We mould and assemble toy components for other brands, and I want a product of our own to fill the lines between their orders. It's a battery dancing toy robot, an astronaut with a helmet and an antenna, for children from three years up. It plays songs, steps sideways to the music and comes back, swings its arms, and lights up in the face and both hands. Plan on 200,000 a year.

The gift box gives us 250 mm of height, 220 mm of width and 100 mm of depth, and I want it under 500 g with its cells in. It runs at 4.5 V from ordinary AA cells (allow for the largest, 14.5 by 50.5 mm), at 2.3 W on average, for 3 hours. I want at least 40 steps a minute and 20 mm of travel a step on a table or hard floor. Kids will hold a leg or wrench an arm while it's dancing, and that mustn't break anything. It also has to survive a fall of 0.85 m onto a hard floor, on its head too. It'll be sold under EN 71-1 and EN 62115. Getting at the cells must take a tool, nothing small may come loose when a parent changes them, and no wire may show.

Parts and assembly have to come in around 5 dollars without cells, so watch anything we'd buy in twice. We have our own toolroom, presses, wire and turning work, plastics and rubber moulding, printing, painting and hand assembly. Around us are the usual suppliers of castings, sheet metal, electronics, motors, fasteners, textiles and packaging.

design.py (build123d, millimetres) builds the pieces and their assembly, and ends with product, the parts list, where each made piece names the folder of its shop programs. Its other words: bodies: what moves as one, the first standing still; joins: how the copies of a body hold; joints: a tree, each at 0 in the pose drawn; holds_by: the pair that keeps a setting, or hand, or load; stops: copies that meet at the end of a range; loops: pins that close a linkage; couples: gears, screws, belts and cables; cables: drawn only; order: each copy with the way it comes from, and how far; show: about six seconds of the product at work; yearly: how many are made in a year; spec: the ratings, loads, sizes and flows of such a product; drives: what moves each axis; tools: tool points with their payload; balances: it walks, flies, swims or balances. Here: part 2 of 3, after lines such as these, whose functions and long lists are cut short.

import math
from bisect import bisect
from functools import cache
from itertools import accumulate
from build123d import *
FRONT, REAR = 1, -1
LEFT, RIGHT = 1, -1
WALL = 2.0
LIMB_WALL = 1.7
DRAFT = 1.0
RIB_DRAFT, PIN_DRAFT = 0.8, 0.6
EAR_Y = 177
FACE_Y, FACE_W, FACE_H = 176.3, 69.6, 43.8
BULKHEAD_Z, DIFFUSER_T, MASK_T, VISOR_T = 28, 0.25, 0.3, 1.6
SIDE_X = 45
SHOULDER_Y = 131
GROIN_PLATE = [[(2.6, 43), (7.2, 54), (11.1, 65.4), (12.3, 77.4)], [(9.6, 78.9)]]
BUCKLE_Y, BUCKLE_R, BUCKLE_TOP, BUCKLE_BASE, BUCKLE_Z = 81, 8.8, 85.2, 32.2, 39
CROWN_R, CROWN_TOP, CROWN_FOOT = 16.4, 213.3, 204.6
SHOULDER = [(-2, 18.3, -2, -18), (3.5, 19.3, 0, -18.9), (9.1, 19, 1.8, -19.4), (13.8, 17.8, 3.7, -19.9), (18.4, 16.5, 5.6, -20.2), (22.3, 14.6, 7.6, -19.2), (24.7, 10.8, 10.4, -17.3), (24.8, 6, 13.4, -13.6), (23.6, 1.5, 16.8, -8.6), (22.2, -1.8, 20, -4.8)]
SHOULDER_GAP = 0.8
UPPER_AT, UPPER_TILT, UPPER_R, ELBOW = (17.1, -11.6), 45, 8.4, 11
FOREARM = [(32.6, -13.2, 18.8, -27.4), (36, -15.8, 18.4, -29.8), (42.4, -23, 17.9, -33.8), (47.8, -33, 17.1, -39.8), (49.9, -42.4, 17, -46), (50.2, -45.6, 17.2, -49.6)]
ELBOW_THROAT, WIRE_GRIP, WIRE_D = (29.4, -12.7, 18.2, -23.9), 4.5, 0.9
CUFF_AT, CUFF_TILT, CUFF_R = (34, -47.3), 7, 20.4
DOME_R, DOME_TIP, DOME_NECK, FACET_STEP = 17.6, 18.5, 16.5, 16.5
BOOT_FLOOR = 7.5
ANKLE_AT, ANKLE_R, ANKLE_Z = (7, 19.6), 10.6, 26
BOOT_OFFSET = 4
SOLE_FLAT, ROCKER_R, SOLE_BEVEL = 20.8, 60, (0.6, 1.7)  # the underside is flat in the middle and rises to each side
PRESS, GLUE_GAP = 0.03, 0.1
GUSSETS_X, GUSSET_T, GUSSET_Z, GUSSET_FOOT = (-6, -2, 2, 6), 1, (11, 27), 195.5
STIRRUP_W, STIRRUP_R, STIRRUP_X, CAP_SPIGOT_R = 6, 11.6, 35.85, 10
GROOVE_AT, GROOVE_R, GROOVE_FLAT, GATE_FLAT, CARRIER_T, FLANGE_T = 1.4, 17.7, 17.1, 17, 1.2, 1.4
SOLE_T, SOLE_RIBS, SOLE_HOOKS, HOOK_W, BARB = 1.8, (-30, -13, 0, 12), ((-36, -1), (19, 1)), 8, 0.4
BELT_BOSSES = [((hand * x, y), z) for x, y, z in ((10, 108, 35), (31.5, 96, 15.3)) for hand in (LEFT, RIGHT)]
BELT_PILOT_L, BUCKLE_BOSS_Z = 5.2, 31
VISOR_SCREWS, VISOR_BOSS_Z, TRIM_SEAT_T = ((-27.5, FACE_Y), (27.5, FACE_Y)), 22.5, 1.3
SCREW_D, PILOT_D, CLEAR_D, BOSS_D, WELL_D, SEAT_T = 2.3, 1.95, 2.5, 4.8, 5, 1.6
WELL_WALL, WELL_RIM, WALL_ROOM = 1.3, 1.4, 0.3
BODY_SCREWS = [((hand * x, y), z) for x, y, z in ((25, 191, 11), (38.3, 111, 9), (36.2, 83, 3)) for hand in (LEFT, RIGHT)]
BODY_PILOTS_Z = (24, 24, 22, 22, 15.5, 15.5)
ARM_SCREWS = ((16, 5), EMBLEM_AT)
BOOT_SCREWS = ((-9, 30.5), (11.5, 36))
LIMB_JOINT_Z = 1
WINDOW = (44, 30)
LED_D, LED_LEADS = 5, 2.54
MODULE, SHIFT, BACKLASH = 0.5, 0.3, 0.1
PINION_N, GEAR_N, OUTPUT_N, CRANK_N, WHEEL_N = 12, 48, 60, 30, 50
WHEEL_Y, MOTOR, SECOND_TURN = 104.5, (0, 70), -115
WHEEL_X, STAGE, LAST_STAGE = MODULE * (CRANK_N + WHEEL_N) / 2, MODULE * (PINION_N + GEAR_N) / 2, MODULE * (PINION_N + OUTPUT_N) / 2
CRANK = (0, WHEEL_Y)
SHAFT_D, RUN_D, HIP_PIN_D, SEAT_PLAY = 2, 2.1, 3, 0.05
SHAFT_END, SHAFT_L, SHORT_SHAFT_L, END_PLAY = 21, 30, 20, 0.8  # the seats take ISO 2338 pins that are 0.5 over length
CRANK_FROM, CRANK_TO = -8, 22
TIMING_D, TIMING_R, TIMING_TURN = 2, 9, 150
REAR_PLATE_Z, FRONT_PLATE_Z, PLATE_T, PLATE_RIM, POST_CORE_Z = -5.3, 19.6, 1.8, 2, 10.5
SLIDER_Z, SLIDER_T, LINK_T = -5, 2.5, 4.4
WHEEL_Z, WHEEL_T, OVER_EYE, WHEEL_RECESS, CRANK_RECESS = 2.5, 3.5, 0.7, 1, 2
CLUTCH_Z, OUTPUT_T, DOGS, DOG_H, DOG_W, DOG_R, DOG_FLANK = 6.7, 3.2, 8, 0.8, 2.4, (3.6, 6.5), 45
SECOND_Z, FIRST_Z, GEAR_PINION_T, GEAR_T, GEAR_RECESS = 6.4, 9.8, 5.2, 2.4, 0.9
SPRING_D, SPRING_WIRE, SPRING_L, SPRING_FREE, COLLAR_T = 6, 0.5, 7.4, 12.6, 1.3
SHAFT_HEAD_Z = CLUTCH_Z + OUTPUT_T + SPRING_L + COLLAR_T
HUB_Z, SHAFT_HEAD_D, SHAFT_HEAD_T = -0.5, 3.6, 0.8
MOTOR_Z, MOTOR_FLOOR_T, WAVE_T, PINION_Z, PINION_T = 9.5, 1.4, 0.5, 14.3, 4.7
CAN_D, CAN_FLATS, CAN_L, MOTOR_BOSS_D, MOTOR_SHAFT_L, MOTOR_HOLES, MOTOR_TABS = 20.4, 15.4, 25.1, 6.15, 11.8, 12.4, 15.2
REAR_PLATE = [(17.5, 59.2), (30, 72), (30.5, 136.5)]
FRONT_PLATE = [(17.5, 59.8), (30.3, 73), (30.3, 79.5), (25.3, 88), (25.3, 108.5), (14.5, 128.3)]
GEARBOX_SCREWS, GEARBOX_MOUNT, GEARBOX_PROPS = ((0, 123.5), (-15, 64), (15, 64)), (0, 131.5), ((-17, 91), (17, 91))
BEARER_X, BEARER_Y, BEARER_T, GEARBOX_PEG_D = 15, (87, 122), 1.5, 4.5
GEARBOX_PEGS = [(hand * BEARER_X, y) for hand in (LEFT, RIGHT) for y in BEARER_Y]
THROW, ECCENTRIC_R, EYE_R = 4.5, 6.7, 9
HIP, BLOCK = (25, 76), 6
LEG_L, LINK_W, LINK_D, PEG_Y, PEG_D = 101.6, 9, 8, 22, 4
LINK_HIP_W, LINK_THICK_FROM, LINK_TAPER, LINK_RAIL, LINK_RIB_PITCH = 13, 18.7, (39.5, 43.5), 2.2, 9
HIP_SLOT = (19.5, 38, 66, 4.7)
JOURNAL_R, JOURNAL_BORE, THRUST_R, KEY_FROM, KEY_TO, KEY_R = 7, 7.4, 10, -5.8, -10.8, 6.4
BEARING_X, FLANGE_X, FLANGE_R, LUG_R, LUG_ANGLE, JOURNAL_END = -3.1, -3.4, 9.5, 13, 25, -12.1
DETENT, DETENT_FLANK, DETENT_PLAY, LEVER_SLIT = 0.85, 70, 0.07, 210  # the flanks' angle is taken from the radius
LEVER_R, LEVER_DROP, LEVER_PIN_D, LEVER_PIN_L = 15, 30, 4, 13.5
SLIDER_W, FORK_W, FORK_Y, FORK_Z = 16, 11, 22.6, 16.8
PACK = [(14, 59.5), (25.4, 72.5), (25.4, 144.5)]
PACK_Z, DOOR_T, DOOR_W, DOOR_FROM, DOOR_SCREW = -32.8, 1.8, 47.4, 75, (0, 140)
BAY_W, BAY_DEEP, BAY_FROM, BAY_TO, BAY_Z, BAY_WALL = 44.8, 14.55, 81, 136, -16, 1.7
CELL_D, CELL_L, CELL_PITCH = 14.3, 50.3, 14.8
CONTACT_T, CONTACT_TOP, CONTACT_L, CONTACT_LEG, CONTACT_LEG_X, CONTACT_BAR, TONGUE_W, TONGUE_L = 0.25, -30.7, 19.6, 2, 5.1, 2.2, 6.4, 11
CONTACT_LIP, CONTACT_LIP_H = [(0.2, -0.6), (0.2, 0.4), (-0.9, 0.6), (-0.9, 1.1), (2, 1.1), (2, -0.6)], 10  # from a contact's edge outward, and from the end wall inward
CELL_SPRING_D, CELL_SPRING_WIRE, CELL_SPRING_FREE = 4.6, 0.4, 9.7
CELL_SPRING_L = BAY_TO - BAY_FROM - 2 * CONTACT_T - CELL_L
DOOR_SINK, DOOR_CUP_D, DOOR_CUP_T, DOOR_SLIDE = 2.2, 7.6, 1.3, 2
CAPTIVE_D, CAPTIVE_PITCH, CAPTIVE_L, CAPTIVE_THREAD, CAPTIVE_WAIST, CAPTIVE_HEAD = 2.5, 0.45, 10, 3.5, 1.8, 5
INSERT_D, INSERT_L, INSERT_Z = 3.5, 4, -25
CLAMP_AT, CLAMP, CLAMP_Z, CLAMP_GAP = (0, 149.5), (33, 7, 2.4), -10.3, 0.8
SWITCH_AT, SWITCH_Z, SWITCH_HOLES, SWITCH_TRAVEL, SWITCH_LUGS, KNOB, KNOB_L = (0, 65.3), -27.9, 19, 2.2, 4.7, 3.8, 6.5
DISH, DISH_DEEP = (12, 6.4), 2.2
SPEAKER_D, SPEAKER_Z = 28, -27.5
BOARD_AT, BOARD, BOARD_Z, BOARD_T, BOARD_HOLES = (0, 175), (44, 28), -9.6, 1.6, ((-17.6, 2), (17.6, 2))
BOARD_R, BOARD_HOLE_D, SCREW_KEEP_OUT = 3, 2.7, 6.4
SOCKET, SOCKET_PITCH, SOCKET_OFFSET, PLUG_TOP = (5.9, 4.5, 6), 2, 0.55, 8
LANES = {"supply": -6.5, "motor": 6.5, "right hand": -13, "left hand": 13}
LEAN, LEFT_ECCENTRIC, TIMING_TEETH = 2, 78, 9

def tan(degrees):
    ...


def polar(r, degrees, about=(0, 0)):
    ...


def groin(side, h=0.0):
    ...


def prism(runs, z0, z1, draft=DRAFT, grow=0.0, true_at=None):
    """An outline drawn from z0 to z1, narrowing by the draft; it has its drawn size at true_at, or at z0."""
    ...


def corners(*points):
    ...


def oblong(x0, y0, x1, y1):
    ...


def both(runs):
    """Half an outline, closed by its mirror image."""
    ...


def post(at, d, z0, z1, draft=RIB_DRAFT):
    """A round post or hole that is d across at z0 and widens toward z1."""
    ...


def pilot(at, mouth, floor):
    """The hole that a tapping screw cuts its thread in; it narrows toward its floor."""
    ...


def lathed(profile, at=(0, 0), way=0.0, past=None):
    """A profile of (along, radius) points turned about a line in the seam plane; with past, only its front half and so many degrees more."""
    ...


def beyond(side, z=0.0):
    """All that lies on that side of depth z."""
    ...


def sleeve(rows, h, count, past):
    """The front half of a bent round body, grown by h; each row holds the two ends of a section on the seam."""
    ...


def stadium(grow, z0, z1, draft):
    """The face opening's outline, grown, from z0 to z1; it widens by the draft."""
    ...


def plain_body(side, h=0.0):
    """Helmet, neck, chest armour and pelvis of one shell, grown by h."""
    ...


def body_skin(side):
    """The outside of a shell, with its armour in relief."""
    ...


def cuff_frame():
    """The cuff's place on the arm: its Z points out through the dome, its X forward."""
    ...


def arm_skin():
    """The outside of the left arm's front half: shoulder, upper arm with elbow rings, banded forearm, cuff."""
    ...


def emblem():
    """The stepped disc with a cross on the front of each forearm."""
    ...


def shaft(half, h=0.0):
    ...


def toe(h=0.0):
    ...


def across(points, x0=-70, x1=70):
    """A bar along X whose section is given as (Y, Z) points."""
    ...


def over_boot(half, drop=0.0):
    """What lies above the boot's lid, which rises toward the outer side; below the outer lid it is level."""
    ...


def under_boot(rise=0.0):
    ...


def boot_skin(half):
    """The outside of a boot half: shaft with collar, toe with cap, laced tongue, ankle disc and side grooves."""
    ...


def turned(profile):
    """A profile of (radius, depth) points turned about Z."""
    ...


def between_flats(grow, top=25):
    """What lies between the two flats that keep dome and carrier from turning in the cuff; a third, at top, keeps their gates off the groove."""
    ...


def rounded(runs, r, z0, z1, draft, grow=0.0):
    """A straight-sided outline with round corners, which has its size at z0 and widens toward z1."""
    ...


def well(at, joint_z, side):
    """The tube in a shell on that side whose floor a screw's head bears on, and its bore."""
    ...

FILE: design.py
def hollowed(skin, room, side, fittings):
    """A half shell: the skin less the room, with the bosses, wells and ribs that stand in the room or past the seam."""
    with BuildPart() as shell:
        add(skin)
        add(room.cut(*fittings), mode=Mode.SUBTRACT)
        add(beyond(-side).cut(*fittings), mode=Mode.SUBTRACT)
        add([piece for fitting in fittings if (past := fitting & beyond(-side, side * 0.2)) for piece in past.solids()])
    return shell.part


def seam_openings(side):
    """Notches in a shell's rim for the shoulders, hips, ears and crown."""
    x0, x1, top, deep = HIP_SLOT
    notches = [Rot(-90, 0, 0) * turned(corners((0, CROWN_FOOT - 0.05), (CROWN_R + 1.6, CROWN_FOOT - 0.05), (CROWN_R + 1.6, CROWN_FOOT + 1.4), (CROWN_R + 0.12, CROWN_FOOT + 1.45), (CROWN_R + 0.12, 260), (0, 260)))]
    for hand in (LEFT, RIGHT):
        notches.append(Solid.make_cylinder(JOURNAL_R + 0.15, 60, Plane((hand * (SIDE_X + FLANGE_X - 0.5), SHOULDER_Y, 0), z_dir=(hand, 0, 0))))
        notches.append(prism(oblong(hand * x0, 0, hand * x1, top), -side, side * deep, 3, true_at=side * deep))
        notches.append(prism(oblong(hand * 32.5, EAR_Y - CAP_SPIGOT_R, hand * (STIRRUP_X + 0.05), EAR_Y + CAP_SPIGOT_R), -2 * side, side * (STIRRUP_W / 2 + 0.3), 1, true_at=side * 3))
        for way in (1, -1):
            notches.append(prism(oblong(hand * 33, EAR_Y + way * (CAP_SPIGOT_R - 0.6), hand * 100, EAR_Y + way * (STIRRUP_R + 0.1)), -side, side * (STIRRUP_W / 2 + 0.1), 1, true_at=side * 3))
    return notches


def crown_shelf(side):
    """The ledge under the crown's foot, and the gussets that prop it when the toy falls on its head."""
    top, (near, far) = CROWN_FOOT - 1, (side * z for z in GUSSET_Z)
    wedge = across([(top, near), (top, far), (GUSSET_FOOT, far)])
    gussets = [wedge & prism(oblong(x - GUSSET_T / 2, GUSSET_FOOT - 1, x + GUSSET_T / 2, CROWN_FOOT), near - side, far + side, -PIN_DRAFT) for x in GUSSETS_X]
    return prism(oblong(-7, CROWN_FOOT - 1.5, 7, CROWN_FOOT - 0.2), side * 10, side * 24, -RIB_DRAFT).fuse(*gussets)


def web(at, z0, side):
    """The rib that ties a boss to the side wall."""
    return prism(oblong(at[0], at[1] - 0.6, at[0] * 1.4, at[1] + 0.6), z0, side * 40, -RIB_DRAFT)


def shoulder_seats(side):
    """The pad behind which a journal's flange runs, and the rib that stops its lug."""
    seats = ((BEARING_X, 9, 0.3), (KEY_FROM + 0.7, 1.3, FLANGE_R + 0.6))
    return [prism(oblong(hand * (SIDE_X + x), SHOULDER_Y - half, hand * (SIDE_X + 1), SHOULDER_Y + half), side * z, side * 34, -RIB_DRAFT) for hand in (LEFT, RIGHT) for x, half, z in seats]


def trim_cups():
    """Where the bosses of visor, belt and buckle stand in the front shell, and how deep."""
    return [*((at, VISOR_BOSS_Z) for at in VISOR_SCREWS), *BELT_BOSSES, ((0, BUCKLE_Y - 1), BUCKLE_BOSS_Z)]


def buckle_seat():
    return post((0, BUCKLE_Y), 2 * BUCKLE_R + 0.3, BUCKLE_BASE, 45, DRAFT)


def behind_groin(h=0.0):
    """The hollow that keeps the wall thin behind the groin plate, grown by h."""
    return (groin(FRONT, h - 2.8) & prism(both(GROIN_PLATE), -4, 48, DRAFT, h - 0.5, 25)) - post((0, BUCKLE_Y), 2 * BUCKLE_R + 3.7 - 2 * h, 20, 48, DRAFT)


def wall_scallops():
    """Room in the front shell's side walls for the rims of the two lowest screw wells, and for the heads of the belt straps' screws."""
    rims = [post(at, WELL_D + 2 * (WELL_WALL + WALL_ROOM), z + WELL_RIM + WALL_ROOM, -1, DRAFT) - post(at, BOSS_D + 1, -2, z + 3, 0) for at, z in BODY_SCREWS[4:]]
    return rims + [post(at, WELL_D, z - TRIM_SEAT_T, 0, DRAFT) for at, z in BELT_BOSSES[2:]]


def make_front_shell():
    """Helmet and torso in one."""
    fittings = [crown_shelf(FRONT), *shoulder_seats(FRONT)]
    fittings += [post(at, BOSS_D, z, 45) for at, z in BODY_SCREWS] + [web(at, z + 2, FRONT) for at, z in BODY_SCREWS[2:]]
    fittings += [post(at, BOSS_D + 3, z - TRIM_SEAT_T, 45) for at, z in trim_cups()]
    fittings += [post(at, 3.4, FRONT_PLATE_Z + PLATE_T + 0.1, 45) for at in GEARBOX_PROPS]
    with BuildPart() as shell:
        add(hollowed(body_skin(FRONT), plain_body(FRONT, -WALL) + behind_groin(), FRONT, fittings))
        add([stadium(-0.2, BULKHEAD_Z, 47, DRAFT), buckle_seat()], mode=Mode.SUBTRACT)
        with BuildSketch(Plane.XY.offset(BULKHEAD_Z)):
            with Locations((0, FACE_Y)):
                RectangleRounded(*WINDOW, 8)
        extrude(amount=3, both=True, mode=Mode.SUBTRACT)
        add(seam_openings(FRONT), mode=Mode.SUBTRACT)
        add(wall_scallops(), mode=Mode.SUBTRACT)
        add([pilot(at, z, deep) for (at, z), deep in zip(BODY_SCREWS, BODY_PILOTS_Z)], mode=Mode.SUBTRACT)
        add([hole for at, z in trim_cups() for hole in (post(at, BOSS_D + 0.25, z, 46, DRAFT), post(at, CLEAR_D, z + 1, z - 3, 0))], mode=Mode.SUBTRACT)
    return shell.part


def pack(h=0.0):
    """The battery housing on the back, grown by h."""
    return rounded(both(corners(*PACK)), 4 + h, PACK_Z - h, -8, 1.5, h)


def bay(h=0.0):
    return prism(oblong(-BAY_W / 2, BAY_FROM, BAY_W / 2, BAY_TO), BAY_Z + h, -40, -RIB_DRAFT, h)


def contact_places():
    """For each contact: how many cells it touches, its middle, and the end of the bay (-1 the lower)."""
    return [(1, -CELL_PITCH, -1), (1, CELL_PITCH, 1), (2, CELL_PITCH / 2, -1), (2, -CELL_PITCH / 2, 1)]


def leg_x(cells):
    return CONTACT_LEG_X + (cells - 1) * CELL_PITCH / 2


def door_recess(deeper=0.0):
    return prism(oblong(-DOOR_W / 2, DOOR_FROM, DOOR_W / 2, 146), PACK_Z + DOOR_T + deeper, -40, -2, true_at=PACK_Z + DOOR_T)


def door_pocket(h=0.0):
    """The room in which the door's screw cup slides, grown by h."""
    return prism(oblong(-DOOR_CUP_D / 2 - 0.3 - h, BAY_TO - 1, DOOR_CUP_D / 2 + 0.3 + h, 147), PACK_Z + DOOR_SINK + DOOR_CUP_T + h, -40, -DRAFT)


def thread_room(h=0.0):
    """The room over the insert into which the door screw's thread draws back, grown by h."""
    half = INSERT_D / 2 + 0.2
    return prism(oblong(-half, DOOR_SCREW[1] - half, half, DOOR_SCREW[1] + DOOR_SLIDE + CAPTIVE_D / 2 + 0.2), INSERT_Z + h, -40, -DRAFT, h)


def switch_dish(h=0.0):
    """The finger dish round the switch's knob, grown by h."""
    (x, y), (wide, high) = SWITCH_AT, DISH
    return rounded(oblong(x - wide / 2, y - high / 2, x + wide / 2, y + high / 2), 2 + h, PACK_Z + DISH_DEEP + h, PACK_Z - 1, 20, 0.7 * h)


def contact_lips():
    """Hooked ribs on the bay's end walls: a contact slides down behind two of them."""
    lip = lambda x, way, end: corners(*((x + way * u, bay_end(end) - end * v) for u, v in CONTACT_LIP))
    edges = [(x + way * (leg_x(cells) + CONTACT_LEG / 2), way, end) for cells, x, end in contact_places() for way in (1, -1)]
    return [prism(lip(*edge), BAY_Z - CONTACT_LIP_H, BAY_Z + 0.5, -PIN_DRAFT) for edge in edges]


def contact_slots():
    """The slots in the bay's floor for the contacts' legs."""
    places = [(x + way * leg_x(cells), bay_end(end) - end * 0.5) for cells, x, end in contact_places() for way in (1, -1)]
    return [prism(oblong(x - CONTACT_LEG / 2 - 0.1, y - 0.5, x + CONTACT_LEG / 2 + 0.1, y + 0.5), BAY_Z, BAY_Z + BAY_WALL + 1, 0) for x, y in places]


def gearbox_bearers():
    """Two ribs on the bay's floor, in line with the legs' thrust, with a cored peg at each end: together they bear 1200 N."""
    back = REAR_PLATE_Z - PLATE_T
    peg = turned(corners((0, back - 1), (GEARBOX_PEG_D / 2, back - 1), (GEARBOX_PEG_D / 2, REAR_PLATE_Z - 0.5), (GEARBOX_PEG_D / 2 - 0.3, REAR_PLATE_Z - 0.1), (0, REAR_PLATE_Z - 0.1)))
    ribs = [prism(oblong(x - BEARER_T / 2, BEARER_Y[0], x + BEARER_T / 2, BEARER_Y[1]), back - 0.2, BAY_Z, -RIB_DRAFT) for x in (BEARER_X, -BEARER_X)]
    return ribs + [part for at in GEARBOX_PEGS for part in (post(at, GEARBOX_PEG_D + 1.5, back, BAY_Z), spot(at) * peg)]


def cable_rib():
    """The rib under the cable clamp, with a notch for each pair of leads."""
    y = CLAMP_AT[1]
    notches = [prism(oblong(x - WIRE_D - 0.1, y - 2, x + WIRE_D + 0.1, y + 2), CLAMP_Z - CLAMP_GAP, CLAMP_Z + 1, -3) for x in LANES.values()]
    return prism(oblong(-CLAMP[0] / 2, y - 0.7, CLAMP[0] / 2, y + 0.7), CLAMP_Z - 0.05, -40, -RIB_DRAFT).cut(*notches)


def cell_places():
    """Each cell's middle, and the way its plus end points."""
    return [(-CELL_PITCH, -1), (0, 1), (CELL_PITCH, -1)]


def bay_end(end):
    return BAY_FROM if end < 0 else BAY_TO


def door_window():
    return prism(oblong(-6.3, DOOR_FROM, 6.3, DOOR_FROM + 3.9), PACK_Z + DOOR_T - 0.5, PACK_Z + DOOR_T + 2, 0)


def make_rear_shell():
    """The back of helmet and torso, with the battery bay and the seats of gearbox, switch, speaker and board."""
    wells = [well(at, z, REAR) for at, z in BODY_SCREWS]
    plate_back = REAR_PLATE_Z - PLATE_T
    board_posts = [(BOARD_AT[0] + x, BOARD_AT[1] + y) for x, y in BOARD_HOLES]
    switch_posts = [(SWITCH_AT[0] + way * SWITCH_HOLES / 2, SWITCH_AT[1]) for way in (1, -1)]
    fittings = [tube for tube, _ in wells] + [web(at, -1, REAR) for at, _ in BODY_SCREWS[2:]] + [crown_shelf(REAR), *shoulder_seats(REAR), bay(BAY_WALL + 0.6) & beyond(REAR, BAY_Z + BAY_WALL)]
    fittings += [post(GEARBOX_MOUNT, BOSS_D, plate_back, BAY_Z), *gearbox_bearers(), switch_dish(1.7)]
    fittings += [post(at, BOSS_D, BOARD_Z, -40) for at in board_posts] + [post(at, 4.4, SWITCH_Z, -40) for at in switch_posts]
    fittings += [post(DOOR_SCREW, 2 * INSERT_D, INSERT_Z + INSERT_L + 2.8, -40), prism(oblong(-1.6, BAY_TO + 1, 1.6, 146), INSERT_Z + INSERT_L, -40, -RIB_DRAFT), door_pocket(1.4), thread_room(1.4)]
    fittings += [post(CLAMP_AT, BOSS_D, CLAMP_Z, -40), cable_rib()]
    fittings += [prism(oblong(-DOOR_W / 2 - 1, BAY_TO + 1, DOOR_W / 2 + 1, 146), PACK_Z + DOOR_T + 1.6, -40), prism(oblong(-DOOR_W / 2 - 1, DOOR_FROM - 1.5, DOOR_W / 2 + 1, BAY_FROM - 1), PACK_Z + DOOR_T + 1.6, -40) - prism(oblong(-6.3, 60, 6.3, DOOR_FROM + 1), -45, -20, 0)]
    fittings += [Pos(0, EAR_Y) * turned(corners((12.8, -40), (12.8, SPEAKER_Z), (SPEAKER_D / 2 + 0.1, SPEAKER_Z), (SPEAKER_D / 2 + 0.2, SPEAKER_Z + 2), (SPEAKER_D / 2 + 1.4, SPEAKER_Z + 2), (SPEAKER_D / 2 + 1.7, -40)))]
    with BuildPart() as shell:
        add(hollowed(body_skin(REAR) + pack(), plain_body(REAR, -WALL) + pack(-WALL), REAR, fittings))
        add(seam_openings(REAR), mode=Mode.SUBTRACT)
        add(prism(oblong(-0.8, CROWN_FOOT - 0.5, 0.8, CROWN_FOOT + 1.8), -CROWN_R - 0.4, -CROWN_R - 2.5, 0))
        add([bay(), door_recess(), door_window(), door_pocket(), thread_room(), switch_dish()], mode=Mode.SUBTRACT)
        add([hole for _, holes in wells for hole in holes], mode=Mode.SUBTRACT)
        # ribs between the cells
        add([prism(oblong(x - 0.6, BAY_FROM + 8, x + 0.6, BAY_TO - 8), BAY_Z - 3.5, BAY_Z + 0.5, -3) for x in (-CELL_PITCH / 2, CELL_PITCH / 2)])
        # guards that only a plus nub reaches past
        add([prism(oblong(x - 2.6, bay_end(way) - way * (CONTACT_T + 0.7), x + 2.6, bay_end(way) + way), BAY_Z + 0.5, CONTACT_TOP + TONGUE_L + 0.5) for x, way in cell_places()])
        add(contact_lips())
        add(contact_slots(), mode=Mode.SUBTRACT)
        with BuildSketch(Plane.XY.offset(-40)):
            with Locations(SWITCH_AT):
                RectangleRounded(SWITCH_TRAVEL + KNOB + 0.6, KNOB + 0.6, 0.5)
            with Locations((0, EAR_Y)):
                Circle(1)
                for ring in (1, 2):
                    with PolarLocations(5 * ring, 6 * ring):
                        Circle(1)
        extrude(amount=11.5, mode=Mode.SUBTRACT)
        pilots = [pilot(GEARBOX_MOUNT, plate_back, BAY_Z + 1.2), post(DOOR_SCREW, INSERT_D, INSERT_Z - 0.5, INSERT_Z + INSERT_L + 1.4, 0), pilot(CLAMP_AT, CLAMP_Z, CLAMP_Z - 7.5)]
        pilots += [post(at, GEARBOX_PEG_D - 2.3, BAY_Z + BAY_WALL, REAR_PLATE_Z, PIN_DRAFT) for at in GEARBOX_PEGS]
        pilots += [pilot(at, BOARD_Z, BOARD_Z - 14) for at in board_posts] + [post(at, 1.35, SWITCH_Z + 1, PACK_Z + 0.9, 0) for at in switch_posts]
        add(pilots, mode=Mode.SUBTRACT)
    return shell.part


def make_battery_door():
    """It slides down until its tongue lies under the housing's face, and one screw holds it. The screw is wound through the door's tapped hole, which then keeps it by its waist."""
    inner = PACK_Z + DOOR_T
    with BuildPart() as door:
        add(prism(oblong(-DOOR_W / 2 + 0.15, DOOR_FROM + 0.15, DOOR_W / 2 - 0.15, 146), inner, PACK_Z, 0) & pack(-0.01).moved(Pos(0, 0, -0.5)))
        add(across([(DOOR_FROM + 0.2, inner - 0.5), (DOOR_FROM + 0.2, inner + 0.35), (DOOR_FROM - 1.6, inner + 0.35), (DOOR_FROM - 1.6, inner + 1.5), (DOOR_FROM + 1.7, inner + 1.5), (DOOR_FROM + 1.9, inner - 0.5)], -6, 6))
        add([prism(oblong(-20, y - 0.7, 20, y + 0.7), inner - 0.5, BAY_Z - BAY_DEEP, 3) for y in (BAY_FROM + 14, BAY_TO - 14)])
        add(post(DOOR_SCREW, DOOR_CUP_D, PACK_Z + DOOR_SINK + DOOR_CUP_T, inner - 0.5))
        add([post(DOOR_SCREW, CAPTIVE_HEAD + 0.3, PACK_Z + DOOR_SINK, PACK_Z - 1, 2), post(DOOR_SCREW, CAPTIVE_D, PACK_Z, inner + 3, 0)], mode=Mode.SUBTRACT)
        with BuildSketch(Plane.XY.offset(PACK_Z)):
            with Locations((0, 128)):
                with GridLocations(0, 2.5, 1, 4):
                    SlotOverall(16, 1.2)
        extrude(amount=0.4, mode=Mode.SUBTRACT)
    return door.part


def make_cable_clamp():
    """It presses the eight leads that leave the helmet into the notches of a rib of the rear shell."""
    with BuildPart() as clamp:
        with BuildSketch():
            RectangleRounded(*CLAMP[:2], 2)
            Circle(CLEAR_D / 2, mode=Mode.SUBTRACT)
        extrude(amount=CLAMP[2])
    return clamp.part


# ---------------------------------------------------------------- arms and boots

@cache
def arm_room(wall):
    """The hollow of the left arm's front half, from the journal's bore to the cuff's groove."""
    more = LIMB_WALL - wall
    with BuildPart() as room:
        add(sleeve(SHOULDER, -wall, 12, 8))
        add(prism(oblong(-12, -30, SHOULDER_GAP + wall, 30), 30, -9, DRAFT, true_at=0), mode=Mode.SUBTRACT)
        add(lathed(corners((JOURNAL_END - 2, 0), (JOURNAL_END - 2, JOURNAL_BORE / 2 + more), (6, JOURNAL_BORE / 2 + more), (6, 0)), past=12))
        add(lathed(corners((-7, 0), (-6.5, UPPER_R - wall), (ELBOW + 5, UPPER_R - wall), (ELBOW + 5.5, 0)), UPPER_AT, -UPPER_TILT, 10))
        add(sleeve([ELBOW_THROAT, *FOREARM[1:]], -wall, 9, 7))
        add(lathed(corners((-5, 0), (-4.5, 13 + more), (-1, 15.4 + more), (0.6, DOME_NECK + 0.2 + more), (14, DOME_NECK + 0.2 + more), (14, 0)), CUFF_AT, CUFF_TILT - 90, 9))
    return room.part


def cuff_groove():
    """The groove that holds lamp carrier and dome between two flats."""
    start, end = GROOVE_AT - 0.03, GROOVE_AT + CARRIER_T + FLANGE_T + 0.03
    return cuff_frame() * (turned(corners((0, start - 0.3), (GROOVE_R - 1.7, start - 0.3), (GROOVE_R, start), (GROOVE_R, end), (GROOVE_R - 1.7, end + 0.3), (0, end + 0.3))) & between_flats(0))


def handed(part, other_hand, other_side):
    solid = part.solid().mirror(Plane.YZ) if other_hand else part.solid()
    return solid.mirror(Plane.XY) if other_side else solid


def arm_half(hand, side):
    """The front halves carry the emblem and the screw bosses, the rear halves the screws' wells; a notched rib in each grips a lead."""
    upper = Pos(*UPPER_AT) * Rot(0, 0, -UPPER_TILT)
    grip = upper * (prism(oblong(WIRE_GRIP - 0.55, -UPPER_R, WIRE_GRIP + 0.55, UPPER_R), 0.35, UPPER_R, -DRAFT) - prism(oblong(0, -WIRE_D / 2, 9, WIRE_D / 2), 0, LED_LEADS / 2 + WIRE_D / 2, 3, true_at=LED_LEADS / 2))
    with BuildPart() as half:
        if side == FRONT:
            add(hollowed(arm_skin() + emblem(), arm_room(LIMB_WALL), FRONT, [grip, *(post(at, BOSS_D, LIMB_JOINT_Z, 25) for at in ARM_SCREWS)]))
            add([pilot(at, LIMB_JOINT_Z, deep) for at, deep in zip(ARM_SCREWS, (13, 14.5))], mode=Mode.SUBTRACT)
        else:
            wells = [well(at, -LIMB_JOINT_Z, FRONT) for at in ARM_SCREWS]
            add(hollowed(arm_skin(), arm_room(LIMB_WALL), FRONT, [grip, *(tube for tube, _ in wells)]))
            add([hole for _, holes in wells for hole in holes], mode=Mode.SUBTRACT)
        add(cuff_groove(), mode=Mode.SUBTRACT)
    return handed(half.part, hand == RIGHT, side == REAR)


def make_left_arm_front():
    return arm_half(LEFT, FRONT)


def make_left_arm_rear():
    return arm_half(LEFT, REAR)


def make_right_arm_front():
    return arm_half(RIGHT, FRONT)


def make_right_arm_rear():
    return arm_half(RIGHT, REAR)


@cache
def boot_room(half, wall):
    with BuildPart() as room:
        add([shaft(half, -wall), toe(-wall)])
        add(post(ANKLE_AT, 2 * (ANKLE_R - 0.8 - wall), ANKLE_Z - 0.4 - wall, 14, 5))
        add([over_boot(half, wall), under_boot(wall)], mode=Mode.SUBTRACT)
    return room.part


def link_face(half):
    """How far the leg link reaches into a boot half."""
    return LINK_W / 2 + (BOOT_OFFSET if half == "inner" else -BOOT_OFFSET) + 0.05


def boot_notches(half):
    """The link's way through the lid, and the floor's notches for the sole's hooks."""
    hooks = [prism(oblong(y + way * 0.1, -10, y - way * 2.2, BOOT_FLOOR + LIMB_WALL + 0.6), -1, HOOK_W / 2 + 0.3, DRAFT, true_at=HOOK_W / 2) for y, way in SOLE_HOOKS]
    return [prism(oblong(-LINK_D / 2 - 0.08, 41, LINK_D / 2 + 0.08, 80), -1, link_face(half), RIB_DRAFT, true_at=link_face(half)), *hooks]


def boot_half(hand, half):
    """The inner halves have the screws' wells, the outer ones their bosses; a socket in each takes a peg of the link."""
    socket = post((0, PEG_Y), PEG_D + 2.8, link_face(half), 30)
    with BuildPart() as boot:
        if half == "outer":
            add(hollowed(boot_skin(half), boot_room(half, LIMB_WALL), FRONT, [socket, *(post(at, BOSS_D, LIMB_JOINT_Z, 30) for at in BOOT_SCREWS)]))
            add([pilot(at, LIMB_JOINT_Z, 14) for at in BOOT_SCREWS], mode=Mode.SUBTRACT)
        else:
            wells = [well(at, -LIMB_JOINT_Z, FRONT) for at in BOOT_SCREWS]
            add(hollowed(boot_skin(half), boot_room(half, LIMB_WALL), FRONT, [socket, *(tube for tube, _ in wells)]))
            add([hole for _, holes in wells for hole in holes], mode=Mode.SUBTRACT)
        add(post((0, PEG_Y), PEG_D + 0.26, link_face(half) - 1, ANKLE_Z - 2.8, -0.7), mode=Mode.SUBTRACT)
        add(boot_notches(half), mode=Mode.SUBTRACT)
    return handed(boot.part, False, (half == "outer") == (hand == RIGHT))


def make_left_boot_outer():
    return boot_half(LEFT, "outer")


def make_left_boot_inner():
    return boot_half(LEFT, "inner")


def make_right_boot_outer():
    return boot_half(RIGHT, "outer")


def make_right_boot_inner():
    return boot_half(RIGHT, "inner")


# ---------------------------------------------------------------- mechanism

def between(a, b, reach):
    """The place of a shaft that lies so far from a and from b, to the right of the line from a to b."""
    line = math.degrees(math.atan2(b[1] - a[1], b[0] - a[0]))
    return polar(reach, line - math.degrees(math.acos(math.dist(a, b) / 2 / reach)), a)

# The crank wheel turns both hip wheels the same way, 65 degrees apart: one leg steps out and the other closes up, and the motor reversed mirrors the step
SECOND = polar(LAST_STAGE, SECOND_TURN, CRANK)
FIRST = between(MOTOR, SECOND, STAGE)


def teeth(count, shift, z0, z1):
    """An involute spur gear of 20 degrees; the middle of one tooth lies on X."""
    pitch = MODULE * count / 2
    base, root, tip = pitch * math.cos(math.radians(20)), pitch - MODULE * (1.25 - shift), pitch + MODULE * (1 + shift)
    involute = lambda r: math.degrees(math.tan(a := math.acos(min(base / r, 1))) - a)
    half = lambda r: math.degrees((MODULE * (math.pi / 2 + 2 * shift * tan(20)) - BACKLASH / 2) / (2 * pitch)) + involute(pitch) - involute(r)
    start = max(base, root)
    flank = (start, (start + tip) / 2, tip)
    with BuildPart() as gear:
        with BuildSketch(Plane.XY.offset(z0)):
            with BuildLine():
                for middle in (k * 360 / count for k in range(count)):
                    for way in (-1, 1):
                        ThreePointArc([polar(r, middle + way * half(r)) for r in flank])
                        if start > root:
                            Line(polar(root, middle + way * half(start)), polar(start, middle + way * half(start)))
                    Line(polar(tip, middle - half(tip)), polar(tip, middle + half(tip)))
                    Line(polar(root, middle + half(start)), polar(root, middle + 360 / count - half(start)))
            make_face()
        extrude(amount=z1 - z0, dir=(0, 0, 1))
    return gear.part


def bore(d, z0, z1):
    """A bore with a lead-in at both ends."""
    return turned(corners((0, z0), (d / 2 + 0.2, z0), (d / 2, z0 + 0.3), (d / 2, z1 - 0.3), (d / 2 + 0.2, z1), (0, z1)))


def make_pinion():
    with BuildPart() as pinion:
        add(teeth(PINION_N, SHIFT, 0, PINION_T))
        add(bore(SHAFT_D - 2 * PRESS, 0, PINION_T), mode=Mode.SUBTRACT)
    return pinion.part


def make_compound_gear():
    top = GEAR_PINION_T + GEAR_T
    with BuildPart() as gear:
        add(teeth(GEAR_N, -SHIFT, GEAR_PINION_T, top))
        add(teeth(PINION_N, SHIFT, 0, GEAR_PINION_T))
        add(turned(corners((2.6, top), (2.9, top - GEAR_RECESS), (9.5, top - GEAR_RECESS), (9.8, top))), mode=Mode.SUBTRACT)
        add(bore(RUN_D, 0, top), mode=Mode.SUBTRACT)
    return gear.part


def dogs(z, grow=0.0):
    """The clutch's greased face teeth. At their tops the spring gives 6.5 N, and they slip at 63 mN m: 105 at the hip wheels, over twice what a step asks."""
    foot, top = DOG_W / 2 + grow, DOG_W / 2 - DOG_H * tan(DOG_FLANK) + grow
    tooth = across([(-foot, z), (-top, z + DOG_H + grow), (top, z + DOG_H + grow), (foot, z)], DOG_R[0] - 2 * grow, DOG_R[1] + 2 * grow)
    return [Rot(0, 0, k * 360 / DOGS) * tooth for k in range(DOGS)]


def make_output_gear():
    with BuildPart() as gear:
        add(teeth(OUTPUT_N, -SHIFT, 0, OUTPUT_T))
        add(turned(corners((3.8, OUTPUT_T), (4.1, OUTPUT_T - 0.9), (12.5, OUTPUT_T - 0.9), (12.8, OUTPUT_T))), mode=Mode.SUBTRACT)
        add(post((0, 0), SPRING_D - 2 * SPRING_WIRE - 0.5, OUTPUT_T + 2.4, OUTPUT_T - 0.5, 2))
        add(dogs(0, 0.02), mode=Mode.SUBTRACT)
        add(bore(RUN_D, 0, OUTPUT_T + 2.4), mode=Mode.SUBTRACT)
    return gear.part


def make_crank_wheel():
    with BuildPart() as wheel:
        add(teeth(CRANK_N, 0, WHEEL_Z + OVER_EYE, WHEEL_Z + WHEEL_T))
        add(post((0, 0), 2 * DOG_R[1] + 0.5, CLUTCH_Z, WHEEL_Z + 1, 0))
        add(dogs(CLUTCH_Z))
        add(turned(corners((2, CLUTCH_Z), (2.2, CLUTCH_Z - 0.4), (3.1, CLUTCH_Z - 0.4), (3.3, CLUTCH_Z))), mode=Mode.SUBTRACT)
        add(turned(corners((0, WHEEL_Z), (0, WHEEL_Z + CRANK_RECESS), (5.2, WHEEL_Z + CRANK_RECESS), (5.5, WHEEL_Z))), mode=Mode.SUBTRACT)
        add(post((0, 0), 4.8, HUB_Z, WHEEL_Z + 2.2, DRAFT))
        add(bore(SHAFT_D - 2 * PRESS, HUB_Z, CLUTCH_Z), mode=Mode.SUBTRACT)
    return wheel.part


def make_collar():
    with BuildPart() as collar:
        add(post((0, 0), SPRING_D + 1.2, 0, COLLAR_T, 0))
        add(post((0, 0), SPRING_D - 2 * SPRING_WIRE - 0.5, -2.4, 0.5, 2))
        add(bore(RUN_D, -2.4, COLLAR_T), mode=Mode.SUBTRACT)
    return collar.part


def crank_shaft_profile():
    """The shaft as (radius, depth) points."""
    r, end, head, low, high = SHAFT_D / 2, CRANK_TO, SHAFT_HEAD_D / 2, SHAFT_HEAD_Z, SHAFT_HEAD_Z + SHAFT_HEAD_T
    return [(0, CRANK_FROM), (r - 0.2, CRANK_FROM), (r, CRANK_FROM + 0.2), (r, low), (head - 0.2, low), (head, low + 0.2), (head, high - 0.2), (head - 0.2, high), (r, high), (r, end - 0.2), (r - 0.2, end), (0, end)]


def make_crank_shaft():
    """Its head and the knurl under the crank wheel take the clutch spring's force."""
    with BuildPart() as spindle:
        add(turned(corners(*crank_shaft_profile())))
    return spindle.part


def coil(outer, wire_d, length):
    with BuildPart() as spring:
        add(post((0, 0), outer, 0, length, 0))
        Hole(outer / 2 - wire_d)
    return spring.part


def make_clutch_spring():
    return coil(SPRING_D, SPRING_WIRE, SPRING_L)


def make_cell_spring():
    return coil(CELL_SPRING_D, CELL_SPRING_WIRE, CELL_SPRING_L)


def make_hip_wheel():
    """Its eccentric works the leg link and, behind that, the arm's slider. A jig's pin through the rear plate and its timing hole sets it in phase."""
    top = WHEEL_Z + WHEEL_T
    with BuildPart() as wheel:
        add(teeth(WHEEL_N, 0, WHEEL_Z, top))
        add(Pos(THROW, 0) * turned(corners((0, SLIDER_Z), (ECCENTRIC_R - 0.45, SLIDER_Z), (ECCENTRIC_R - 0.07, SLIDER_Z + 0.4), (ECCENTRIC_R, WHEEL_Z), (0, WHEEL_Z))))
        add(post((THROW + 0.9, 0), 6.2, SLIDER_Z, WHEEL_Z - 0.9, -DRAFT), mode=Mode.SUBTRACT)
        add(turned(corners((2.6, top), (2.9, top - WHEEL_RECESS), (10.3, top - WHEEL_RECESS), (10.5, top))), mode=Mode.SUBTRACT)
        add(post(polar(TIMING_R, TIMING_TURN), TIMING_D, WHEEL_Z, top, DRAFT), mode=Mode.SUBTRACT)
        add(bore(RUN_D, SLIDER_Z, top), mode=Mode.SUBTRACT)
    return wheel.part


def hip_distance():
    return math.dist((WHEEL_X, WHEEL_Y), HIP)


def make_leg_link():
    """Origin in the eye. It is wider than the bar round the slot, where it bears 70 N at the sole; below that it is a bar with zigzag ribs and a peg into each half of the boot."""
    foot, peg, hip, inner, reach = -LEG_L + PEG_Y - 5, -LEG_L + PEG_Y, -hip_distance(), LINK_W / 2 - LINK_RAIL, LINK_W / 2 + 4.5
    edge = corners((LINK_W / 2, foot), (LINK_W / 2, -LINK_TAPER[1]), (LINK_HIP_W / 2, -LINK_TAPER[0]), (LINK_HIP_W / 2, -LINK_THICK_FROM))
    slot = oblong(-BLOCK / 2 - 0.1, hip - THROW - BLOCK / 2 - 0.3, BLOCK / 2 + 0.1, hip + THROW + BLOCK / 2 + 0.3)
    long = 0.6 * LINK_RIB_PITCH
    pockets = [corners(*(((-1) ** k * x, -LINK_TAPER[1] - 3.5 - k * LINK_RIB_PITCH + y) for x, y in ((inner, long), (inner - 0.9, long), (-inner, 0.6), (-inner, -0.6), (inner - 0.9, -long), (inner, -long)))) for k in range(-1, 5)]
    with BuildPart() as link:
        with BuildSketch() as flat:
            Circle(EYE_R)
            Rectangle(LINK_HIP_W - 0.4, LINK_THICK_FROM + 1, align=(Align.CENTER, Align.MAX))
            fillet(flat.vertices().filter_by(lambda v: -EYE_R < v.Y < -1), 4)
        extrude(amount=LINK_T / 2, both=True)
        add(bore(2 * ECCENTRIC_R + 0.2, -LINK_T / 2, LINK_T / 2), mode=Mode.SUBTRACT)
        add([prism(both(edge), 0, side * LINK_D / 2, DRAFT) for side in (FRONT, REAR)])
        add(lathed(corners((-reach, 0), (-reach, PEG_D / 2 - 0.5), (-reach + 0.5, PEG_D / 2 - 0.02), (reach - 0.5, PEG_D / 2 - 0.02), (reach, PEG_D / 2 - 0.5), (reach, 0)), (0, peg)))
        for side in (FRONT, REAR):
            add([rounded(slot, 0.8, 0, side * 5, PIN_DRAFT), rounded(slot, 0.8, side * (LINK_D / 2 - 0.5), side * 5, 40)], mode=Mode.SUBTRACT)
            pocketed = prism(oblong(-LINK_W, foot + 1.8, LINK_W, hip - THROW - BLOCK / 2 - 2.1), 0, side * 6, -DRAFT)
            add([prism(pocket, side * 1.1, side * 5, -DRAFT) & pocketed for pocket in pockets], mode=Mode.SUBTRACT)
    return link.part


def make_hip_block():
    """It turns on the hip pin, and the link's slot slides on it."""
    with BuildPart() as block:
        with BuildSketch():
            RectangleRounded(BLOCK, BLOCK, 1)
        extrude(amount=LINK_D / 2, both=True, taper=PIN_DRAFT)
        chamfer(block.edges().group_by(Axis.Z)[0] + block.edges().group_by(Axis.Z)[-1], 0.5)
        add(bore(HIP_PIN_D + 0.2, -LINK_D / 2, LINK_D / 2), mode=Mode.SUBTRACT)
    return block.part


def make_arm_slider():
    """Origin in the middle of the yoke; the fork at its top holds the arm lever's pin."""
    gap, prong, top = LEVER_PIN_D + 0.25, 1.7, SLIDER_Z + SLIDER_T
    half = gap / 2 + prong
    with BuildPart() as slider:
        with BuildSketch(Plane.XY.offset(SLIDER_Z)):
            SlotCenterToCenter(2 * THROW + 0.6, 2 * ECCENTRIC_R + 4.4)
            Rectangle(SLIDER_W, FORK_Y + half, align=(Align.CENTER, Align.MIN))
            SlotCenterToCenter(2 * THROW + 0.6, 2 * ECCENTRIC_R + 0.1, mode=Mode.SUBTRACT)
        extrude(amount=SLIDER_T)
        chamfer(slider.faces().sort_by(Axis.Z)[-1].inner_wires()[0].edges(), 0.4)
        add(prism(oblong(-FORK_W / 2, FORK_Y - half, FORK_W / 2, FORK_Y + half), top, FORK_Z, RIB_DRAFT))
        mouth = [(gap / 2 - 0.08, 9.4), (gap / 2 + 0.04, FORK_Z - 0.6), (gap / 2 + 0.6, FORK_Z + 0.1)]
        add(across([(FORK_Y + y, z) for y, z in mouth] + [(FORK_Y - y, z) for y, z in reversed(mouth)]), mode=Mode.SUBTRACT)
        for way in (1, -1):
            add(prism(oblong(way * 0.8, FORK_Y - 2, way * (FORK_W / 2 - 1.6), FORK_Y + 2), SLIDER_Z - 1, 7.8, RIB_DRAFT), mode=Mode.SUBTRACT)
    return slider.part


def make_arm_lever():
    """Z points into the body, X to the pin; its split hub springs open over a shallow tooth either way, so that a forced arm breaks nothing."""
    long = KEY_FROM - KEY_TO
    with BuildPart() as lever:
        add(post((0, 0), 2 * KEY_R + 4.2, 0, long, DRAFT))
        with BuildSketch(Plane.XY.offset(long)):
            with BuildSketch(mode=Mode.PRIVATE) as ends:
                Circle(KEY_R + 0.5)
                with Locations((LEVER_R, 0)):
                    Circle(LEVER_PIN_D / 2 + 1.2)
            make_hull(ends.edges())
        extrude(amount=-2.6)
        add(Pos(LEVER_R, 0) * turned(corners((0, long - 1), (LEVER_PIN_D / 2 + 0.06, long - 1), (LEVER_PIN_D / 2 - 0.06, long + LEVER_PIN_L - 0.5), (LEVER_PIN_D / 2 - 0.5, long + LEVER_PIN_L), (0, long + LEVER_PIN_L))))
        tip, foot = DETENT - DETENT_PLAY - KEY_R, 0.1 + 1.4 * tan(DETENT_FLANK)
        add(turned(corners((0, 0), (KEY_R + 0.6, 0), (KEY_R + 0.15, 0.6), (KEY_R + 0.15, long), (0, long))), mode=Mode.SUBTRACT)
        add(prism(corners((tip, -0.1), (tip, 0.1), (tip - 1.4, foot), (tip - 1.4, -foot)), 0, long, 0))
        add(Rot(0, 0, LEVER_SLIT) * prism(oblong(KEY_R - 1, -0.8, KEY_R + 4, 0.8), -1, long + 1), mode=Mode.SUBTRACT)
    return lever.part


def pair_of(at):
    return [(hand * at[0], at[1]) for hand in (LEFT, RIGHT)]


def can(grow, z0, z1, draft=0.0):
    """The section of the size 130 motor's can, grown, from z0 to z1."""
    with BuildPart() as solid:
        with BuildSketch(Plane.XY.offset(z0)):
            Circle(CAN_D / 2 + grow)
            Rectangle(30, CAN_FLATS + 2 * grow, mode=Mode.INTERSECT)
        extrude(amount=z1 - z0, taper=-draft)
    return solid.part


def rimmed_plate(points, back):
    """A gearbox plate whose back lies at that depth, with a stiffening rim that points backward."""
    runs = both(corners(*points))
    with BuildPart() as plate:
        add(rounded(runs, 3, back + PLATE_T, back - PLATE_RIM, DRAFT))
        add(rounded(runs, 1.7, back, back - 3, DRAFT, -1.3), mode=Mode.SUBTRACT)
    return plate.part


def seat(at, d, floor, mouth, lead):
    """A blind hole for a shaft's end, with a lead-in; only a deep one has draft."""
    deep, way = abs(mouth - floor), math.copysign(1, mouth - floor)
    r = d / 2 + (deep * tan(PIN_DRAFT) if deep > 8 else 0)
    return spot(at) * turned(corners((0, floor), (d / 2, floor), (r, mouth - way * 1.5 * lead), (r + lead, mouth), (0, mouth)))


def shaft_seats():
    """For each shaft: its place, its seats' bore and floors, and how far the rear and the front plate's bosses reach along it."""
    floors, gear_top = (SHAFT_END - SHAFT_L, SHAFT_END + END_PLAY), GEAR_PINION_T + GEAR_T + 0.25
    return [
        *((at, SHAFT_D + SEAT_PLAY, *floors, REAR_PLATE_Z, WHEEL_Z + WHEEL_T + 0.25) for at in pair_of((WHEEL_X, WHEEL_Y))),
        *((at, HIP_PIN_D + SEAT_PLAY, *floors, -LINK_D / 2 - 0.25, LINK_D / 2 + 0.25) for at in pair_of(HIP)),
        (SECOND, SHAFT_D + SEAT_PLAY, *floors, SECOND_Z - 0.2, SECOND_Z + gear_top),
        (FIRST, SHAFT_D + SEAT_PLAY, SHAFT_END - SHORT_SHAFT_L, floors[1], FIRST_Z - 0.2, FIRST_Z + gear_top),
        (CRANK, RUN_D, CRANK_FROM - END_PLAY / 2, CRANK_TO + END_PLAY / 2, HUB_Z - 0.25, FRONT_PLATE_Z),
    ]


def make_gearbox_rear():
    """The plate with the motor's cradle, the shafts' bosses, the sliders' guides, three screw posts and the two holes for the timing jig."""
    face, floor = REAR_PLATE_Z, MOTOR_Z + MOTOR_FLOOR_T
    with BuildPart() as plate:
        add(rimmed_plate(REAR_PLATE, face - PLATE_T))
        add(Pos(*MOTOR) * can(1.6, floor, face - 1, DRAFT))
        for at, d, bottom, _, top, _ in shaft_seats():
            if bottom < face:
                add(post(at, d + 2.6, bottom - 1.2, face - 1, 2))
            if top > face:
                add(post(at, BLOCK + 3 if d > HIP_PIN_D else d + 2.3, top, face - 1))
        for x in (hand * WHEEL_X + way * (SLIDER_W / 2 + 0.85) for hand in (LEFT, RIGHT) for way in (1, -1)):
            add(prism(oblong(x - 0.7, WHEEL_Y + THROW + ECCENTRIC_R + 2.8, x + 0.7, 134.5), face - 0.5, SLIDER_Z + SLIDER_T - 0.2, 0))
        add([post(at, BOSS_D, FRONT_PLATE_Z, face - 1) for at in GEARBOX_SCREWS])
        add(Pos(*MOTOR) * can(0.1, MOTOR_Z, face - 5, 0.5), mode=Mode.SUBTRACT)
        holes = [seat(at, d, bottom, top, 0.3) for at, d, bottom, _, top, _ in shaft_seats()]
        holes += [post(MOTOR, MOTOR_BOSS_D + 0.05, MOTOR_Z - 1, floor + 1, 0), *(post(at, 2.2, MOTOR_Z - 1, floor + 1, 0) for at in pair_of((MOTOR_HOLES / 2, MOTOR[1])))]
        holes += [hole for at in GEARBOX_SCREWS for hole in (pilot(at, FRONT_PLATE_Z, POST_CORE_Z + 1.3), post(at, 2.7, POST_CORE_Z, face - 3))]
        through = [(GEARBOX_MOUNT, CLEAR_D), *((at, GEARBOX_PEG_D + 0.2) for at in GEARBOX_PEGS), *((timing_at(hand), TIMING_D) for hand in (LEFT, RIGHT))]
        add(holes + [post(at, d, face + 1, face - 3, 0) for at, d in through], mode=Mode.SUBTRACT)
    return plate.part


def make_gearbox_front():
    """The plate with sockets for the screw posts, and spacers that keep wheels, links and sliders in their layers; a funnel in each finds its shaft."""
    face = FRONT_PLATE_Z
    with BuildPart() as plate:
        add(rimmed_plate(FRONT_PLATE, face))
        for at, d, _, end, _, low in shaft_seats():
            add(post(at, d + 2.6, end + 1.2, face + 1, 2))
            if low < face:
                add(post(at, BLOCK + 2 if d > HIP_PIN_D else d + (2.1 if at == SECOND else 2.6), low, face + 1))
        for hand in (LEFT, RIGHT):
            x = WHEEL_X - FORK_W / 2 - 0.7
            add(prism(oblong(hand * (x - 3.4), 121.2, hand * x, 123), SLIDER_Z + SLIDER_T + 0.25, face + 1, -RIB_DRAFT))
        add([post(at, BOSS_D + 2.6, face - 1.7, face + 1, DRAFT) for at in GEARBOX_SCREWS])
        add([seat(at, d, end, low, 0.4 if at == CRANK else 0.5) for at, d, _, end, _, low in shaft_seats()], mode=Mode.SUBTRACT)
        add([hole for at in GEARBOX_SCREWS for hole in (post(at, BOSS_D + 0.15, face, face - 1.8, 10), post(at, CLEAR_D, face - 1, face + 3, 0))], mode=Mode.SUBTRACT)
        add(post(MOTOR, SHAFT_D + 1.6, face - 1, face + 3, 0), mode=Mode.SUBTRACT)
    return plate.part


def contact_outline(cells):
    """A bar with a barbed leg at each end. X runs toward the bay's floor."""
    y, half, catch = leg_x(cells), CONTACT_LEG / 2, BAY_Z + BAY_WALL + 0.1 - CONTACT_TOP
    outer, inner = y + half, y - half
    leg = [(0, outer), (CONTACT_L - 1, outer), (CONTACT_L, outer - 0.3), (CONTACT_L, inner + 0.3), (catch + 2, inner + 0.3), (catch + 0.5, inner - 0.45), (catch, inner - 0.45), (catch, inner), (CONTACT_BAR, inner)]
    return leg + [(x, -y) for x, y in reversed(leg)]


def tongue_places(cells):
    return [(k - (cells - 1) / 2) * CELL_PITCH for k in range(cells)]


def contact(cells):
    """Each tongue lies on the bay's end wall and takes a plus nub or a spring."""
    with BuildPart() as strip:
        with BuildSketch():
            Polygon(*contact_outline(cells), align=None)
            with Locations([(TONGUE_L / 2, y) for y in tongue_places(cells)]):
                Rectangle(TONGUE_L, TONGUE_W)
        extrude(amount=CONTACT_T, dir=(0, 0, 1))
    return strip.part


def make_terminal_contact():
    return contact(1)


def make_bridge_contact():
    return contact(2)


def make_board():
    with BuildPart() as board:
        with BuildSketch():
            RectangleRounded(*BOARD, BOARD_R)
            with Locations(*BOARD_HOLES):
                Circle(BOARD_HOLE_D / 2, mode=Mode.SUBTRACT)
        extrude(amount=BOARD_T)
    return board.part


# ---------------------------------------------------------------- bought parts

def make_screw(d, length, head, high, pointed=True):
    """A pan head screw with a cross recess."""
    tip = [(0.1 * d, -length), (d / 2, -length + 0.8 * d)] if pointed else [(d / 2 - 0.2, -length), (d / 2, -length + 0.2)]
    with BuildPart() as screw:
        add(turned([*corners((0, -length), *tip, (d / 2, 0), (head / 2, 0)), [(head / 2, 0.55 * high), (0.45 * head, 0.82 * high), (0.33 * head, high)], [(0, high)]]))
        with BuildSketch(Plane.XY.offset(high)):
            Rectangle(0.55 * head, 0.5)
            Rectangle(0.5, 0.55 * head)
        extrude(amount=-0.6 * high, mode=Mode.SUBTRACT)
    return screw.part


def make_captive_screw():
    """An M2.5 pan head screw that is threaded only at its tip."""
    with BuildPart() as screw:
        add(make_screw(CAPTIVE_D, CAPTIVE_L, CAPTIVE_HEAD, 2.1, pointed=False))
        add(Pos(0, 0, CAPTIVE_THREAD - CAPTIVE_L) * coil(CAPTIVE_WAIST + 2, 1, CAPTIVE_L - CAPTIVE_THREAD), mode=Mode.SUBTRACT)
    return screw.part


def make_insert():
    with BuildPart() as insert:
        add(post((0, 0), INSERT_D, 0, -INSERT_L, 0))
        Hole(CAPTIVE_D / 2)
    return insert.part


def plug_nose(grow=0.0):
    """What of a plug stands in its socket, with the rib that keys it."""
    x, y, high = SOCKET[0] / 2, SOCKET[1] / 2, SOCKET[2]
    return prism(both(corners((0.6, -y), (0.6, 0.5 - y), (x - 0.5, 0.5 - y), (x - 0.5, y - 0.5))), 1.5, high, 0, grow)


def make_socket():  # its pins are left off
    with BuildPart() as socket:
        Box(*SOCKET, align=(Align.CENTER, Align.CENTER, Align.MIN))
        add(plug_nose(), mode=Mode.SUBTRACT)
    return socket.part


def make_plug():  # its friction lock is drawn as a tight fit
    with BuildPart() as plug:
        add(plug_nose(PRESS / 2))
        with BuildSketch(Plane.XY.offset(SOCKET[2])):
            Rectangle(*SOCKET[:2])
        extrude(amount=PLUG_TOP - SOCKET[2])
    return plug.part


def make_pin(d, length):
    with BuildPart() as pin:
        add(post((0, 0), d, 0, length, 0))
        chamfer(pin.edges().filter_by(GeomType.CIRCLE), 0.1 * d)
    return pin.part


def make_wave_washer():
    return coil(5, 1.4, WAVE_T)


def make_motor():
    with BuildPart() as motor:
        add(can(0, 0, -CAN_L))
        add([post((0, 0), MOTOR_BOSS_D, -CAN_L - 2.1, 1.6, 0), *(prism(oblong(x - 0.2, -1, x + 0.2, 1), -CAN_L + 1, -CAN_L - 2.1, 0) for x, _ in pair_of((MOTOR_TABS / 2, 0)))])
        add([post((0, 0), SHAFT_D + 0.06, -CAN_L, 2, 0), *(post(at, 2, -3, 1, 0) for at in pair_of((MOTOR_HOLES / 2, 0)))], mode=Mode.SUBTRACT)
    return motor.part


def make_motor_shaft():
    with BuildPart() as rotor:
        add(post((0, 0), SHAFT_D, -CAN_L + 0.1, MOTOR_SHAFT_L, 0))
    return rotor.part


def make_cell():
    with BuildPart() as cell:
        add(post((0, 0), CELL_D, 0, CELL_L - 1.2, 0))
        chamfer(cell.edges().filter_by(GeomType.CIRCLE), 0.45)
        add(post((0, 0), 5.1, CELL_L - 2, CELL_L, 0))
    return cell.part


def make_led():
    with BuildPart() as led:
        add(turned([*corners((0, 0), (2.9, 0), (2.9, 1), (LED_D / 2, 1)), [(LED_D / 2, 6.1), (1.77, 7.87), (0, 8.6)]]))
        add([prism(oblong(-0.25, y - 0.25, 0.25, y + 0.25), 0.5, -4, 0) for y in (-LED_LEADS / 2, LED_LEADS / 2)])
    return led.part


def make_speaker():
    with BuildPart() as speaker:
        add(turned(corners((0, 1.2), (12.6, 0.4), (12.6, 0), (SPEAKER_D / 2, 0), (SPEAKER_D / 2, 2), (11.5, 2.2), (7, 3), (7, 5), (0, 5))))
        add([prism(oblong(x - 1, -12, x + 1, -9.5), 1.8, 3, 0) for x in (-3, 3)])
    return speaker.part


def make_switch():
    """A miniature slide switch on a mounting plate; its knob points to -Z."""
    slot, room = (KNOB + SWITCH_TRAVEL) / 2, KNOB / 2 + SWITCH_TRAVEL + 1.2
    with BuildPart() as switch:
        add([prism(oblong(-11.7, -3.3, 11.7, 3.3), 0, 0.5, 0), prism(oblong(-6.35, -3.3, 6.35, 3.3), 0.2, 6.8, 0)])
        add([prism(oblong(k * SWITCH_LUGS - 0.4, -0.8, k * SWITCH_LUGS + 0.4, 0.8), 6.5, 9.2, 0) for k in (-1, 0, 1)])
        add([post(at, 2.2, -1, 1, 0) for at in pair_of((SWITCH_HOLES / 2, 0))], mode=Mode.SUBTRACT)
        add([prism(oblong(-slot, -KNOB / 2 - 0.05, slot, KNOB / 2 + 0.05), -1, 1, 0), prism(oblong(-room, -2.65, room, 2.65), 0.5, 3.1, 0)], mode=Mode.SUBTRACT)
    return switch.part


def make_switch_knob():
    with BuildPart() as knob:
        add([prism(oblong(-KNOB / 2, -KNOB / 2, KNOB / 2, KNOB / 2), 1, -KNOB_L, 0), prism(oblong(-4.1, -2.6, 4.1, 2.6), 0.55, 3.05, 0)])
    return knob.part


# ---------------------------------------------------------------- places

def spot(at, z=0.0):
    return Pos(*at, z)


def meshed(angle, count, other_count, at, other_at):
    """The angle at which a gear stands when its teeth lie in the gaps of one that stands at that angle."""
    line = math.degrees(math.atan2(other_at[1] - at[1], other_at[0] - at[0]))
    return line + 180 + 180 / other_count - (angle - line) * count / other_count


def wheel_at(hand):
    return hand * WHEEL_X, WHEEL_Y


def eye_at(hand):
    return polar(THROW, ECCENTRIC_ANGLE[hand], wheel_at(hand))


def timing_at(hand):
    """Where a hip wheel's timing hole lies over the rear plate's."""
    return polar(TIMING_R, ECCENTRIC_ANGLE[hand] + TIMING_TURN, wheel_at(hand))


def splay(hand):
    """How far a leg stands outward."""
    x, y = eye_at(hand)
    return math.degrees(math.atan2(HIP[0] - hand * x, y - HIP[1]))


def swing(yoke_y):
    """How far an arm stands forward when its slider's yoke is that high."""
    return LEVER_DROP + math.degrees(math.asin((yoke_y + FORK_Y - SHOULDER_Y) / LEVER_R))


HANDS = (LEFT, RIGHT)
NAME = {LEFT: "left", RIGHT: "right"}
CRANK_ANGLE = meshed(LEFT_ECCENTRIC, WHEEL_N, CRANK_N, wheel_at(LEFT), CRANK)
ECCENTRIC_ANGLE = {LEFT: LEFT_ECCENTRIC, RIGHT: LEFT_ECCENTRIC + TIMING_TEETH * 360 / WHEEL_N}
LEANING = Rot(0, -LEAN, 0) * Plane.XZ.location
LINK_IN_BODY = {hand: spot(eye_at(hand)) * Rot(0, 0, hand * splay(hand)) for hand in HANDS}
ROCKER_CENTRES = [(LEANING * LINK_IN_BODY[hand] * Pos(hand * BOOT_OFFSET + way * SOLE_FLAT / 2, ROCKER_R - LEG_L)).position for hand in HANDS for way in (1, -1)]
BODY = Pos(0, 0, ROCKER_R - min(centre.Z for centre in ROCKER_CENTRES)) * LEANING
LINK = {hand: BODY * LINK_IN_BODY[hand] for hand in HANDS}
BOOT = {hand: LINK[hand] * Plane((hand * BOOT_OFFSET, -LEG_L, 0), x_dir=(0, 0, -1), z_dir=(1, 0, 0)).location for hand in HANDS}
SOLE = {hand: BOOT[hand] * Plane((0, 0, 0), x_dir=(0, 0, 1), z_dir=(0, 1, 0)).location for hand in HANDS}
ARM = {hand: BODY * Pos(hand * SIDE_X, SHOULDER_Y) * Rot(-swing(eye_at(hand)[1]), 0, 0) for hand in HANDS}
ARM_OUT = {hand: ARM[hand] * Rot(0, 0 if hand == LEFT else 180, 0) for hand in HANDS}
CUFF = {hand: ARM_OUT[hand] * cuff_frame() for hand in HANDS}
LEVER = {hand: ARM[hand] * Plane((hand * KEY_FROM, 0, 0), x_dir=(0, *polar(1, 90 + LEVER_DROP)), z_dir=(-hand, 0, 0)).location for hand in HANDS}
CONTACT = [BODY * Plane((x, bay_end(end), CONTACT_TOP), x_dir=(0, 0, 1), z_dir=(0, -end, 0)).location for _, x, end in contact_places()]
CELL = [BODY * Plane((x, bay_end(way) - way * (CONTACT_T + CELL_L), BAY_Z - CELL_D / 2), z_dir=(0, way, 0)).location for x, way in cell_places()]
